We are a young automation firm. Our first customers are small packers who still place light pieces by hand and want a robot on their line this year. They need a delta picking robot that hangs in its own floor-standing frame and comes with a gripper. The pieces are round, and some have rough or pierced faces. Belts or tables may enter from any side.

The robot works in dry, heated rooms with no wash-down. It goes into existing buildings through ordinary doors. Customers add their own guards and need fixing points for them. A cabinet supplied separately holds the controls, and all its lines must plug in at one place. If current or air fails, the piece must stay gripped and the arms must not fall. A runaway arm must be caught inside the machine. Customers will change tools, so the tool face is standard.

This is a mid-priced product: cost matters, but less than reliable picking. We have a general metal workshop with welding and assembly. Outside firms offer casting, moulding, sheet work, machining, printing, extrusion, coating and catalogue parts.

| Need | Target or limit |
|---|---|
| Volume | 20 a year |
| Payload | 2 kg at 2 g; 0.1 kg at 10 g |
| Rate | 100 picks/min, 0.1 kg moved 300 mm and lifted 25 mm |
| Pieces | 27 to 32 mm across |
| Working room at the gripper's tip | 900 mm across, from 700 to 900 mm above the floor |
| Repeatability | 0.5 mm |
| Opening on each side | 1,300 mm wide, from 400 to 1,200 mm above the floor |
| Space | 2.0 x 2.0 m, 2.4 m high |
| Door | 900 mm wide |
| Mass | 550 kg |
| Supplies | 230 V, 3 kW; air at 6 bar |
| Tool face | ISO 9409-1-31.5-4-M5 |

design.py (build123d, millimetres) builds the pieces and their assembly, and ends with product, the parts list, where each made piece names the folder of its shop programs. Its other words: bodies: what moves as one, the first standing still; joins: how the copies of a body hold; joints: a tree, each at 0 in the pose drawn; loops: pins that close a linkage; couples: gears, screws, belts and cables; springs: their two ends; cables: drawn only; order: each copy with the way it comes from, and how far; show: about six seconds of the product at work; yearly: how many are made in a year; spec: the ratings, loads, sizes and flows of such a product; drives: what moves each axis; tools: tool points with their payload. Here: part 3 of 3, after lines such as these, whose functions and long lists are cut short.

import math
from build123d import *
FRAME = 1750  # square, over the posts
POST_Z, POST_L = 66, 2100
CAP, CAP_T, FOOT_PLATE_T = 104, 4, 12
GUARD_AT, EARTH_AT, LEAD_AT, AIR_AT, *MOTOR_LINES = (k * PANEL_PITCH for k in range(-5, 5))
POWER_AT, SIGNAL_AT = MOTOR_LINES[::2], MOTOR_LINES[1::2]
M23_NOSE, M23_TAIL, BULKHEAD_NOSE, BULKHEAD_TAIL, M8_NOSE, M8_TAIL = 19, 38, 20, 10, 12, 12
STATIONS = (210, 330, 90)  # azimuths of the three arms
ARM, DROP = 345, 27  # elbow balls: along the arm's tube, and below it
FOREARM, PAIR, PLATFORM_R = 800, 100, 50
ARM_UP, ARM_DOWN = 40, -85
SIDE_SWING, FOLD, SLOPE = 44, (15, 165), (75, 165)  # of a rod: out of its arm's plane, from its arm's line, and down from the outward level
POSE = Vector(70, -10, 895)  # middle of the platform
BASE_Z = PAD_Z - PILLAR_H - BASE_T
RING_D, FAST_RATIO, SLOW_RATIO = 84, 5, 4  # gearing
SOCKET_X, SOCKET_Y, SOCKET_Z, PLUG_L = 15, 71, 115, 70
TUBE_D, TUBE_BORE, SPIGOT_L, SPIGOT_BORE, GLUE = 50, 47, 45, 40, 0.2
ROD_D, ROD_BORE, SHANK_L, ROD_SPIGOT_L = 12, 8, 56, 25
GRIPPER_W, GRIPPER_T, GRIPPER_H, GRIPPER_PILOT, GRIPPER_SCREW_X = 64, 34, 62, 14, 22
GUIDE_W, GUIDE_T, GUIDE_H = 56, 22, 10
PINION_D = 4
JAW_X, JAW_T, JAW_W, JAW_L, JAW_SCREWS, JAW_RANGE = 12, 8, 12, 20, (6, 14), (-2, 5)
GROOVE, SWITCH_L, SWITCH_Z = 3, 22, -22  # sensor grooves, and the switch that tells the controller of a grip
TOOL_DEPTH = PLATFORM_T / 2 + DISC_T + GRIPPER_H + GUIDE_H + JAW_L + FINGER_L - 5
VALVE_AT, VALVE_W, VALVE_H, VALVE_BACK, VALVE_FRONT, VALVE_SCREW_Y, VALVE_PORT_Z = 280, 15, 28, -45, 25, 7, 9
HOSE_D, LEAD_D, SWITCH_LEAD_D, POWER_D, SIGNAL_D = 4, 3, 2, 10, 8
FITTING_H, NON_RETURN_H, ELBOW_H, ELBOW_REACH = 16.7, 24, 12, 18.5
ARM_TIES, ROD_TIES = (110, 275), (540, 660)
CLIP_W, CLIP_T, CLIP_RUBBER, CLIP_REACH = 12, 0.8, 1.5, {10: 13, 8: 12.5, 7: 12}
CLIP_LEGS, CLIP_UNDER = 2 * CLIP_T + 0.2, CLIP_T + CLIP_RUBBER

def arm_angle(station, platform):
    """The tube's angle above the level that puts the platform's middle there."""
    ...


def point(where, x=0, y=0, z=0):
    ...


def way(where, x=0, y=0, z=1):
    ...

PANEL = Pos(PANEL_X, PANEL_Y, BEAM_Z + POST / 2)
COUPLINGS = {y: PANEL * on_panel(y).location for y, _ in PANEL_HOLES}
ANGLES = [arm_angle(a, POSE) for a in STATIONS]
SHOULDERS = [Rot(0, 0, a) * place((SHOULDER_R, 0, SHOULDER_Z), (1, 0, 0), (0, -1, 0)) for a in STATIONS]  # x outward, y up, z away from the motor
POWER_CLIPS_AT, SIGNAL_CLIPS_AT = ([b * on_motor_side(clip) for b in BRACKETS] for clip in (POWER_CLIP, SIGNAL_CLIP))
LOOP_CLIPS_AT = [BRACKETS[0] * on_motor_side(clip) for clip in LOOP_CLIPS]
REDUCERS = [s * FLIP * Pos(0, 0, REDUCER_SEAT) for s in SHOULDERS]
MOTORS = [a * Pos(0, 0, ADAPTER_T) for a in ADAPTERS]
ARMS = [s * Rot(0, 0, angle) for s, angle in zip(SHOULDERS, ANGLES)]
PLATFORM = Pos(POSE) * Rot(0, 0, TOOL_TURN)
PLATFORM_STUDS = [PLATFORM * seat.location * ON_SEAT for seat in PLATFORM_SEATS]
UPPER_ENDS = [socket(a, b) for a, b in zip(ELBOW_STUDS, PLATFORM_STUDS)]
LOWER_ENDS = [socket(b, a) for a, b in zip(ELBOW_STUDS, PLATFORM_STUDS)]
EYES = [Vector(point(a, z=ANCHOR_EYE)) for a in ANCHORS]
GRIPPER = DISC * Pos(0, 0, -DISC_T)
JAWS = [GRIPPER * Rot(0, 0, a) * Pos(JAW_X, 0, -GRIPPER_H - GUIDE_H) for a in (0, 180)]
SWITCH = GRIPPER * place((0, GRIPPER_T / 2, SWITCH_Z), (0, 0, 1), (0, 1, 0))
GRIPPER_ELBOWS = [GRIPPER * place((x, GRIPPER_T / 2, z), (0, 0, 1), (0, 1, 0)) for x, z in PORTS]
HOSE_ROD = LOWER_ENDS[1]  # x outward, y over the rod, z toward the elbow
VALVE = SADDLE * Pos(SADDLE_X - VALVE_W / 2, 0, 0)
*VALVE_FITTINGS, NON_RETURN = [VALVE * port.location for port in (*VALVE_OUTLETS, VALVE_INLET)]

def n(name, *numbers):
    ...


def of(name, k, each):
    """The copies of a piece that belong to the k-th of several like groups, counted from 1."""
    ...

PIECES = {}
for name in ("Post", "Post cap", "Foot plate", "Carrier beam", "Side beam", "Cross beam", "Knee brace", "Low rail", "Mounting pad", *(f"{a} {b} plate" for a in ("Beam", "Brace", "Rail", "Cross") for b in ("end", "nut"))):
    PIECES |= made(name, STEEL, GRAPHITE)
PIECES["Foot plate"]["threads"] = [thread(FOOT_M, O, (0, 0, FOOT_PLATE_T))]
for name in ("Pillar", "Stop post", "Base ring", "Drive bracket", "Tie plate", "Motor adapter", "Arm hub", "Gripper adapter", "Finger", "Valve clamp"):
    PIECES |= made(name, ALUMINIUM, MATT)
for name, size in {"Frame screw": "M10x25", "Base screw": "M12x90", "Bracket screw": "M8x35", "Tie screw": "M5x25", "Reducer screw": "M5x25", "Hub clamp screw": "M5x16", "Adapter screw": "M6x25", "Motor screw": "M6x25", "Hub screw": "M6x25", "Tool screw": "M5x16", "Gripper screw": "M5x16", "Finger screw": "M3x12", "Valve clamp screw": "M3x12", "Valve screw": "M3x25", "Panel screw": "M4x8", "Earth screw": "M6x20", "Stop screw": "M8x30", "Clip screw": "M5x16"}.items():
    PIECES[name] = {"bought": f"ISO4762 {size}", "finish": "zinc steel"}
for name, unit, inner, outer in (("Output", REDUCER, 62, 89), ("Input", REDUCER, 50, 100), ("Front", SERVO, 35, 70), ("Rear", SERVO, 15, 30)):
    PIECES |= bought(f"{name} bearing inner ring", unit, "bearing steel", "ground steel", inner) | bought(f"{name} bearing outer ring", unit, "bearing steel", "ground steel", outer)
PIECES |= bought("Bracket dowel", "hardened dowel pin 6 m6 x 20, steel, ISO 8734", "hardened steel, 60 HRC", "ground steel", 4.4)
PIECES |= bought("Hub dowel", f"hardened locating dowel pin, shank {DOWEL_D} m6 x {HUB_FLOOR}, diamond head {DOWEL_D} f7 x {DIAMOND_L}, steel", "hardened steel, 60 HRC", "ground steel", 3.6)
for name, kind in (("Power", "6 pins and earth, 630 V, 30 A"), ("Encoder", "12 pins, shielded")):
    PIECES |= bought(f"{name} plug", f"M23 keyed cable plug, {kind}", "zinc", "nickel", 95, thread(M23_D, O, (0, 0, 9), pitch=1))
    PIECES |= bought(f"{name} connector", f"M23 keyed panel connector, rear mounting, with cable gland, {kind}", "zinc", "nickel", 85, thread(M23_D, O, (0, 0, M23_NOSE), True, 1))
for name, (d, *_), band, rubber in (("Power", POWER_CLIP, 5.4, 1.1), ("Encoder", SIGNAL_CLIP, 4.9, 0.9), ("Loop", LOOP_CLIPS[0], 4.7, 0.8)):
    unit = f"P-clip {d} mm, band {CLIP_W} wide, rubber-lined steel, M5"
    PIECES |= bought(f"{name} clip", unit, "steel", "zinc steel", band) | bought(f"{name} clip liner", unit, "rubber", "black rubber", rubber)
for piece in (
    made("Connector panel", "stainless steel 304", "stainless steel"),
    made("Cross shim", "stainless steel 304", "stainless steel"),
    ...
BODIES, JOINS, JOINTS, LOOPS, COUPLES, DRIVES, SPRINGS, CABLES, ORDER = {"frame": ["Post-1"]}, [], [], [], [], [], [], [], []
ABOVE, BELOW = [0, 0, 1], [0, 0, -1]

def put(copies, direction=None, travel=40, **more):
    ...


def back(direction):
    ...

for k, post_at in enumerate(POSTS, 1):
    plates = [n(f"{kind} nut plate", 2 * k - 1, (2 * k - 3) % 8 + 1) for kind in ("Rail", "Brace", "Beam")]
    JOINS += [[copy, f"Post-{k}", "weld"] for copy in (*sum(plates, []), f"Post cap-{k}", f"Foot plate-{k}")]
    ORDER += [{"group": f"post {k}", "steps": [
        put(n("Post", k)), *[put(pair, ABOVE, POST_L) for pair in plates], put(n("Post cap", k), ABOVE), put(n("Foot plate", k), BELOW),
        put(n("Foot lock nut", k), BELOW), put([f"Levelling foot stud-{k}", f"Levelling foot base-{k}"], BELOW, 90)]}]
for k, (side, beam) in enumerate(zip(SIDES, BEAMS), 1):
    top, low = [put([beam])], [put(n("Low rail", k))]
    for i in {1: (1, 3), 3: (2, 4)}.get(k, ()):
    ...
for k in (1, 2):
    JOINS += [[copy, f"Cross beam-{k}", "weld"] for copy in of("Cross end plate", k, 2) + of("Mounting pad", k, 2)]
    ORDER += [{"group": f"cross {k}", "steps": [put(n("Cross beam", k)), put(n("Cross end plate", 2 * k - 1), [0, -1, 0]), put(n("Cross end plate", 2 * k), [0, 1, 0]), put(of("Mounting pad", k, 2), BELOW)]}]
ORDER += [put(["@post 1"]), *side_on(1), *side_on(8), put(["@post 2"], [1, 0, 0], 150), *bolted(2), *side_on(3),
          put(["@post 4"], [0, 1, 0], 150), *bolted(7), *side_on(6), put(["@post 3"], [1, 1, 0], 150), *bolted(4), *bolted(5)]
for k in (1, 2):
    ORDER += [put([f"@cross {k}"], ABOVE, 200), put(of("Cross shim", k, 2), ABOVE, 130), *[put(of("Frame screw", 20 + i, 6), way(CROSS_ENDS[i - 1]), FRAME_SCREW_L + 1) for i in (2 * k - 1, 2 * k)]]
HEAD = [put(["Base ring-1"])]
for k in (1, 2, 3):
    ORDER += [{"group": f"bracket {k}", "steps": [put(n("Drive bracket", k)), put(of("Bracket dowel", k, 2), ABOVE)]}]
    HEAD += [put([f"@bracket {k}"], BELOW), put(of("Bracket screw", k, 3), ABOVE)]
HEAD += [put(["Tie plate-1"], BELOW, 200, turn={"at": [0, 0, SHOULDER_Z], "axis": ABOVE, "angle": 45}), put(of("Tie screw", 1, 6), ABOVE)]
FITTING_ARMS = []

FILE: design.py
for k, (shoulder, angle) in enumerate(zip(SHOULDERS, ANGLES), 1):
    axis, motor_side = way(shoulder), back(way(shoulder))
    one = lambda *names: [f"{name}-{k}" for name in names]
    fast = one("Servo rotor", "Front bearing inner ring", "Rear bearing inner ring", "Reducer input hub", "Input bearing inner ring", "Hub clamp screw")
    slow = one("Reducer output flange") + of("Output bearing inner ring", k, 2)
    BODIES[f"arm {k}"] = slow + one("Arm hub", "Hub dowel", "Hub plug", "Stop sleeve", "Arm tube", "Elbow fitting") + of("Hub screw", k, 7) + of("Ball stud", k, 2)
    BODIES[f"first stage {k}"], BODIES[f"rotor {k}"] = one("Reducer first stage"), fast
    hinge = {"type": "hinge", "on": "frame", "at": point(REDUCERS[k - 1]), "axis": axis}
    JOINTS += [{"name": f"shoulder {k}", "moves": f"arm {k}", "range": [round(ARM_DOWN - angle, 1), round(ARM_UP - angle, 1)], **hinge},
               {"name": f"first stage {k}", "moves": f"first stage {k}", **hinge}, {"name": f"rotor {k}", "moves": f"rotor {k}", **hinge}]
    COUPLES += [{"follows": f"first stage {k}", "drive": f"shoulder {k}", "ratio": SLOW_RATIO, "between": one("Reducer first stage", "Reducer output flange"), "unit": True},
                {"follows": f"rotor {k}", "drive": f"first stage {k}", "ratio": FAST_RATIO, "between": one("Reducer input hub", "Reducer first stage"), "unit": True}]
    DRIVES += [{"joint": f"shoulder {k}", "by": one("Servo stator", "Servo rotor"), "rated": 60, "peak": 180, "speed": 900, "brake": True}]
    JOINS += [[*one("Reducer input hub", "Servo rotor"), "clamp"], [*one("Hub dowel", "Arm hub"), "press"], [*one("Hub plug", "Arm hub"), "press"], [*one("Stop sleeve", "Arm hub"), "press"],
              [*one("Arm tube", "Arm hub"), "glue"], [*one("Arm tube", "Elbow fitting"), "glue"], *[[pin, f"Drive bracket-{k}", "press"] for pin in of("Bracket dowel", k, 2)]]
    HEAD += [*[put(of(name, k, 2), axis, 45) for name in ("Stop post", "Stop screw")],
             put(slow + one("Reducer housing", "Reducer first stage", "Reducer input hub", "Reducer seal", "Input bearing inner ring", "Input bearing outer ring") + of("Output bearing outer ring", k, 2), motor_side, 70),
             put(of("Reducer screw", k, 8), motor_side, 150), put(one("Motor adapter"), motor_side), put(of("Adapter screw", k, 4), motor_side, 60),
             put(one("Servo housing", "Servo stator", "Servo rotor", "Servo brake", "Servo encoder", *(f"{a} bearing {b} ring" for a in ("Front", "Rear") for b in ("inner", "outer"))), motor_side, 60),
             put(of("Motor screw", k, 4), motor_side, 200), put(one("Hub clamp screw"), ABOVE, 70), put(one("Power plug", "Encoder plug"), axis, 12),
             *[put(one(f"{name} clip", f"{name} clip liner"), motor_side, 20) for name in ("Power", "Encoder")], put(n("Clip screw", k, k + 3), motor_side, 20)]
    along = way(ARMS[k - 1], 1, 0, 0)
    ORDER += [{"group": f"upper arm {k}", "steps": [put(one("Arm hub")), put(one("Hub dowel"), motor_side), put(one("Arm tube"), along, 60), put(one("Elbow fitting"), along, 60),
                                                    put(n("Ball stud", 2 * k - 1), axis, 20), put(n("Ball stud", 2 * k), motor_side, 20), put(one("Stop sleeve"), motor_side, 25)]}]
    FITTING_ARMS += [put([f"@upper arm {k}"], axis, 20), put(of("Hub screw", k, 7), axis, 110), put(one("Hub plug"), axis, 20)]
# The pads' heights are measured, and the pillars' shims picked so that the ring hangs flat and level; two bushes give the head its place again after service.
HEAD += [put(of("Pillar shim", 1, 4), ABOVE), put(of("Pillar", 1, 4), ABOVE), put(n("Dowel bush", 1, 2), ABOVE)]
JOINS += [[f"Dowel bush-{k}", f"Pillar-{k}", "press"] for k in (1, 2)]
ORDER += [{"group": "head", "steps": HEAD}, put(["@head"], BELOW, 300), put(of("Base washer", 1, 4), BELOW), put(of("Base screw", 1, 4), BELOW, 100), *FITTING_ARMS]
BODIES["arm 1"] += n("Arm cable tie", 1, 2)


def rod_slope(shoulder, upper):
    outward, up, _ = way(shoulder.inverse() * upper)
    return math.degrees(math.atan2(-up, outward))


def swing(turn):
    return {"range": {"tilt": [-SIDE_SWING, SIDE_SWING], "lean": [-SIDE_SWING, SIDE_SWING], "turn": [round(a) for a in turn]}}


# Forearms, platform and tool. A rod is bonded with epoxy in a jig that takes both cups on pegs, rim down: it sets length and twist.
# Ball studs (10 N m) and spring anchors are set with thread lock. A rod buckles at 1600 N, five times its working load.
# A socket swings as far about its rod as to the side, but the springs hold that turn near the middle, and full side swing never meets full fold
TOOL = [put(["Platform-1"])]
for i, (upper, lower) in enumerate(zip(UPPER_ENDS, LOWER_ENDS), 1):
    k, rod, outward = (i + 1) // 2, f"rod {i}", way(upper, 1, 0, 0)
    BODIES[rod] = n("Forearm tube", i) + [copy for name in ("Socket end", "Socket liner", "Spring anchor") for copy in n(name, i, i + 6)]
    pivot, slope = {"type": "ball", "axis": way(SHOULDERS[k - 1])}, rod_slope(SHOULDERS[k - 1], upper)
    JOINTS += [{"name": f"elbow {i}", "on": f"arm {k}", "moves": rod, "at": point(upper), **pivot, **swing([ANGLES[k - 1] + slope - a for a in FOLD[::-1]])}]
    if i == 1:
        JOINTS += [{"name": "wrist", "on": rod, "moves": "platform", "at": point(lower), **pivot, **swing([a - slope for a in SLOPE])}]
    else:
        LOOPS += [{"between": [rod, "platform"], "at": point(lower), **pivot}]
    JOINS += [join for j in (i, i + 6) for join in ([f"Socket end-{j}", f"Forearm tube-{i}", "glue"], [f"Socket liner-{j}", f"Socket end-{j}", "press"])]
    clamp = [put(["Valve clamp-1"], way(lower), FOREARM), put(["Valve clamp screw-1"], way(lower, 0, 1, 0), 20)] * (lower is HOSE_ROD)
    ORDER += [{"group": rod, "steps": [put(n("Forearm tube", i)), *clamp, put(n("Socket end", i), way(lower)), put(n("Socket end", i + 6), way(upper)),
                                       put(n("Socket liner", i, i + 6), back(outward), 15), put(n("Spring anchor", i, i + 6), back(outward), 15)]}]
    TOOL += [put(n("Ball stud", i + 6), back(way(PLATFORM_STUDS[i - 1])), 20)]
for j in range(6):
    a, b = (f"rod {2 * (j % 3) + i}" for i in (1, 2))
    BODIES[a] += n("Forearm spring", j + 1)
    SPRINGS += [{"copy": f"Forearm spring-{j + 1}", "from": [a, list(EYES[2 * j])], "to": [b, list(EYES[2 * j + 1])]}]
BODIES["rod 2"] += ["Valve clamp-1", "Valve clamp screw-1", "Solenoid valve-1", *n("Valve screw", 1, 2), *n("Push-in fitting", 1, 2), "Non-return fitting-1", *n("Silencer", 1, 2), *n("Forearm cable tie", 1, 2)]
BODIES["platform"] = ["Platform-1", "Gripper adapter-1", "Tool dowel-1", "Gripper body-1", "Gripper switch-1", *of("Ball stud", 2, 6), *of("Tool screw", 1, 4), *n("Gripper screw", 1, 2), *n("Push-in elbow", 1, 2)]
TOOL += [put(["Tool dowel-1"], BELOW), put(["Gripper adapter-1"], BELOW), put(of("Tool screw", 1, 4), BELOW), put(["Gripper body-1", "Gripper pinion-1", "Gripper switch-1", *n("Gripper jaw", 1, 2)], BELOW),
         put(n("Gripper screw", 1, 2), ABOVE), put(n("Push-in elbow", 1, 2), way(GRIPPER, 0, 1, 0), 15)]

for k, jaw_at in enumerate(JAWS, 1):
    opening = way(jaw_at, 1, 0, 0)
    BODIES[f"jaw {k}"] = [f"Gripper jaw-{k}", f"Finger-{k}", *of("Finger screw", k, 2), *of("Prong", k, 2), *of("Prong cap", k, 2)]
    JOINS += [join for pin, cap in zip(of("Prong", k, 2), of("Prong cap", k, 2)) for join in ([pin, f"Finger-{k}", "press"], [cap, pin, "glue"])]
    ORDER += [{"group": f"finger {k}", "steps": [put(n("Finger", k)), put(of("Prong", k, 2), BELOW), put(of("Prong cap", k, 2), BELOW)]}]
    JOINTS += [{"name": f"jaw {k}", "type": "slide", "on": "platform", "moves": f"jaw {k}", "at": point(jaw_at, z=GUIDE_H / 2), "axis": opening, "range": list(JAW_RANGE)}]
    TOOL += [put([f"@finger {k}"], opening, 15), put(of("Finger screw", k, 2), opening, 15)]
BODIES["pinion"] = ["Gripper pinion-1"]
JOINTS += [{"name": "pinion", "type": "hinge", "on": "platform", "moves": "pinion", "at": point(GRIPPER, z=-GRIPPER_H), "axis": BELOW}]
COUPLES += [{"follows": "pinion", "drive": "jaw 1", "ratio": math.degrees(2 / PINION_D), "between": ["Gripper pinion-1", "Gripper jaw-1"], "unit": True},
            {"follows": "jaw 2", "drive": "pinion", "ratio": math.radians(PINION_D / 2), "between": ["Gripper jaw-2", "Gripper pinion-1"], "unit": True}]
DRIVES += [{"joint": "jaw 1", "by": ["Gripper body-1", "Gripper jaw-1"], "rated": 130, "peak": 130, "speed": 100}]
JOINS += [["Tool dowel-1", "Platform-1", "press"], ["Valve clamp-1", "Forearm tube-2", "clamp"]]
JOINS += [[tie, tube, "tie"] for name, tube in (("Arm cable tie", "Arm tube-1"), ("Forearm cable tie", "Forearm tube-2")) for tie in n(name, 1, 2)]
ORDER += [{"group": "tool", "steps": TOOL}]
for i, upper in enumerate(UPPER_ENDS, 1):
    ORDER += [put([f"@rod {i}"], way(upper, 1, 0, 0), 10)] + [put(["@tool"], way(upper, -1, 0, 0), 10)] * (i == 1)
    if i % 2 == 0:
        ORDER += [put(n("Forearm spring", i // 2, i // 2 + 3), way(upper, 0, 1, 0), 20)]
ORDER += [put(["Solenoid valve-1"], way(VALVE, 0, 1, 0)), put(n("Valve screw", 1, 2), way(VALVE, -1, 0, 0), 28), put(n("Push-in fitting", 1, 2), way(VALVE, 0, 1, 0), 10),
          put(["Non-return fitting-1", *n("Silencer", 1, 2)], way(VALVE, 0, -1, 0), 10), put(n("Arm cable tie", 1, 2) + n("Forearm cable tie", 1, 2), in_place="tied"),
          *[put([f"Loop clip-{k}", f"Loop clip liner-{k}"], way(LOOP_CLIPS_AT[0]), 20) for k in (1, 2)], put(n("Clip screw", 7, 8), way(LOOP_CLIPS_AT[0]), 20),
          put(["Connector panel-1"], ABOVE), put(of("Panel screw", 1, 4), ABOVE),
          put([*of("Power connector", 1, 3), *of("Encoder connector", 1, 3), "Air bulkhead-1", "Valve connector-1", "Guard connector-1", "Earth screw-1"], [-1, 0, 0], 25),
          put([*of("Connector nut", 1, 6), "Bulkhead nut-1", *n("Small connector nut", 1, 2), "Earth nut-1"], [1, 0, 0], 50), put(["Earth nut-2"], [1, 0, 0], 50)]


def cable(d, finish, *stops):
    """Each stop is a body, a place on it, and a point and a direction in that place's axes."""
    return {"d": d, "finish": finish, "through": [[body, point(where, *p), way(where, *heading)] for body, where, p, heading in stops]}


def clipped(clip_at, height, heading):
    """Into a clip and out of it, that high over its rubber."""
    return [("frame", clip_at, (0, s * heading * CLIP_W / 2, CLIP_UNDER + height), (0, heading, 0)) for s in (-1, 1)]


def over_beam(y, tail, off):
    """Up the cross beam's inner side, that far off the panel, and over its edge into a coupling."""
    return [("frame", PANEL, (-off, y, -20), (0, 0, 1)), ("frame", COUPLINGS[y], (0, 0, -tail), (0, 0, 1))]


# Supplies, all from the cabinet, which ends at the connector panel:
#   230 V three-phase from servo drivers 1 to 3, 5 A rated and 15 A peak each: Power connector, orange cable 4 x 1.5 + 2 x 0.75, Power plug, Servo stator
#   24 V, 0.6 A from each driver's brake output: the same cable's second pair, Servo brake
#   5 V, 0.15 A and serial data from each driver's feedback input: Encoder connector, thin orange cable, Encoder plug, Servo encoder
#   3.6 V from a lithium cell at each driver, which keeps the encoder's count of turns while the power is off: a further pair of the same cable
#   24 V, 0.05 A from two controller outputs, open and shut: Valve connector, black five-core lead, the two coils of the Solenoid valve
#   24 V, 0.01 A and a controller input: two more cores of that lead, the valve's terminal cap, thin lead, Gripper switch
#   24 V in two channels from the safety relay: Guard connector, then the customer's guard switches, or a bridging plug where all panes are bolted
#   air at 6 bar: Air bulkhead, blue hose, Non-return fitting, Solenoid valve, two blue hoses, Gripper body
#   earth: each motor by its power cable; panel and frame by a 6 mm2 wire from the cabinet, whose lug goes between the two Earth nuts
#   In the cabinet, a 16 A breaker and a type B RCD guard the drivers, and a 4 A fuse the 24 V; each driver reads its motor's thermal protector.
#   The console's stop button, or a guard switch, opens the safety relay in the cabinet: the drivers brake at full torque, then lose their torque and drop the brakes (stop category 1).
#   The relay cuts both of the valve's coils too. Without current or without air, the jaws stay as they are and keep their grip while the trapped air lasts.
ORANGE, BLUE = "#e2581c plastic", "#2a5fc4 plastic"
for k, (station, motor_at) in enumerate(zip(STATIONS, MOTORS)):
    turn = Rot(0, 0, station)
    for d, x, clip_at, heading, through, panel_at, off in ((POWER_D, -SOCKET_X, POWER_CLIPS_AT[k], -1, (40, 80), POWER_AT[k], 115), (SIGNAL_D, SOCKET_X, SIGNAL_CLIPS_AT[k], 1, (60, 35), SIGNAL_AT[k], 85)):
        CABLES += [cable(d, ORANGE, ("frame", motor_at, (x, SOCKET_Y, SOCKET_Z - PLUG_L - 1), (0, 0, -1)), *clipped(clip_at, d / 2, heading),
                         ("frame", turn, (*through, BASE_Z), (-0.25, -0.3, 1)),
                         *over_beam(panel_at, M23_TAIL, off))]
for d, finish, start, lift in ((HOSE_D, BLUE, (AIR_AT, BULKHEAD_TAIL), HOSE_D / 2), (LEAD_D, "black rubber", (LEAD_AT, M8_TAIL), HOSE_D + LEAD_D / 2)):
    on_arm, on_rod, turn = TUBE_D / 2 + lift, ROD_D / 2 + lift, Rot(0, 0, STATIONS[0])
    valve_end = [("rod 2", VALVE, (0, -75, 70), (0, -0.3, -1)), ("rod 2", NON_RETURN, (0, 0, NON_RETURN_H), (0, 0, -1))] if d == HOSE_D else [
        ("rod 2", VALVE, (8, 85, 20), (0, 0.1, -1)), ("rod 2", VALVE, (3, VALVE_H / 2 - 2, VALVE_BACK + 8), (0, -1, 0))]
    shoulder_loop = [*[stop for clip_at in LOOP_CLIPS_AT for stop in clipped(clip_at, lift, -1)],
                     ("frame", SHOULDERS[0], (36 + lift, 120, -58 - lift), (0.1, 0.1, 1)),
                     ("frame", SHOULDERS[0], (45 + 1.5 * lift, 85, 55), (0.2, -1, 0.5)), ("frame", SHOULDERS[0], (65 + 1.5 * lift, 20, 45), (0.4, -0.7, -0.8))]
    elbow_loop = [("arm 1", ARMS[0], (ARM - 25, 16 + 1.2 * lift, -45), (0.5, -0.4, -1)), ("rod 2", HOSE_ROD, (40 + 1.5 * lift, -25, FOREARM - 30), (0, -0.3, -1)),
                  ("rod 2", HOSE_ROD, (24 + lift, lift - 4, ROD_TIES[1] + 50), (-0.4, 0.7, -1))]
    CABLES += [cable(d, finish, *[(*stop[:3], back(stop[3])) for stop in over_beam(*start, 70)[::-1]], ("frame", turn, (20, 65 + 2 * lift, BASE_Z), (0.3, 0.3, -1)), *shoulder_loop,
                     *[("arm 1", ARMS[0], (x, on_arm, 0), (1, 0, 0)) for x in ARM_TIES], *elbow_loop,
                     *[("rod 2", HOSE_ROD, (0, on_rod, z), (0, 0, -1)) for z in ROD_TIES[::-1]],
                     *[("rod 2", HOSE_ROD, (-35, -15, ROD_TIES[0] - 70), (-0.2, -1, -1.2))] * (d == HOSE_D), *valve_end)]
# The two hoses to the gripper bow out sideways, for slack when the platform stands at the rim of its room.
for fitting_at, elbow_at, rise, out in zip(VALVE_FITTINGS, GRIPPER_ELBOWS[::-1], (85, 110), (20, 30)):
    CABLES += [cable(HOSE_D, BLUE, ("rod 2", fitting_at, (0, 0, FITTING_H), (0, 0, 1)), ("rod 2", VALVE, (45, rise, -85), (0, -0.1, -1)),
                     ("platform", elbow_at, (85, 0, ELBOW_H + out), (-1, 0, -0.5)), ("platform", elbow_at, (ELBOW_REACH, 0, ELBOW_H), (-1, 0, 0)))]
CABLES += [cable(SWITCH_LEAD_D, "black rubber", ("rod 2", VALVE, (0, VALVE_H / 4, VALVE_BACK), (0, 0.3, -1)), ("rod 2", VALVE, (25, 70, -145), (0.6, 0.4, -1)),
                 ("platform", SWITCH, (50, -45, 70), (-1, 0.2, 0)), ("platform", SWITCH, (0, 0, GROOVE), (0, 0, -1)))]


def go(x, y, z, seconds):
    return {"move": {f"shoulder {k}": round(arm_angle(a, Vector(x, y, z)) - now, 1) for k, (a, now) in enumerate(zip(STATIONS, ANGLES), 1)}, "seconds": seconds}


def grip(travel):
    return {"move": {"jaw 1": travel}, "seconds": 0.2}


product = {
    "name": "Three-arm industrial delta robot in a steel frame",
    "yearly": 20,
    "pieces": PIECES,
    "bodies": BODIES,
    "joins": JOINS,
    "joints": JOINTS,
    "loops": LOOPS,
    "couples": COUPLES,
    "drives": DRIVES,
    # The controller keeps the platform within a room 1100 across and 125 high, 900 by 260, or 580 by 420.
    # It holds the platform to 2 g with the full payload, and to 10 g with 0.1 kg; 100 picks a minute run at 5.8 g. It caps the drives' draw at 2.8 kW together. The rubber caps hold 2 x 65 N x 0.8 = 104 N; 2 kg lifted at 2 g ask 59 N.
    "tools": [{"on": "Gripper body-1", "at": point(PLATFORM, z=-TOOL_DEPTH), "payload_kg": 2}],
    "springs": SPRINGS,
    "cables": CABLES,
    "order": ORDER,
    "show": [grip(JAW_RANGE[1]), go(-330, -150, 960, 0.6), go(-330, -150, 800, 0.35), grip(0), go(-330, -150, 960, 0.35),
             go(330, -190, 960, 0.7), go(330, -190, 800, 0.35), grip(JAW_RANGE[1]), go(330, -190, 960, 0.35),
             go(0, 380, 960, 0.7), go(0, 380, 800, 0.35), grip(0), go(0, 380, 960, 0.35), go(0, 0, 720, 0.6), go(*POSE, 0.5)],
    "spec": {"grams": 465000, "size": [FRAME, FRAME, POST_Z + POST_L + CAP_T], "volts": 230, "watts": 3000,
             "flows": [{"of": "air", "bar": 6, "in": point(COUPLINGS[AIR_AT], z=BULKHEAD_NOSE - 2), "out": point(NON_RETURN, z=-2), "bore": 2}]},
}
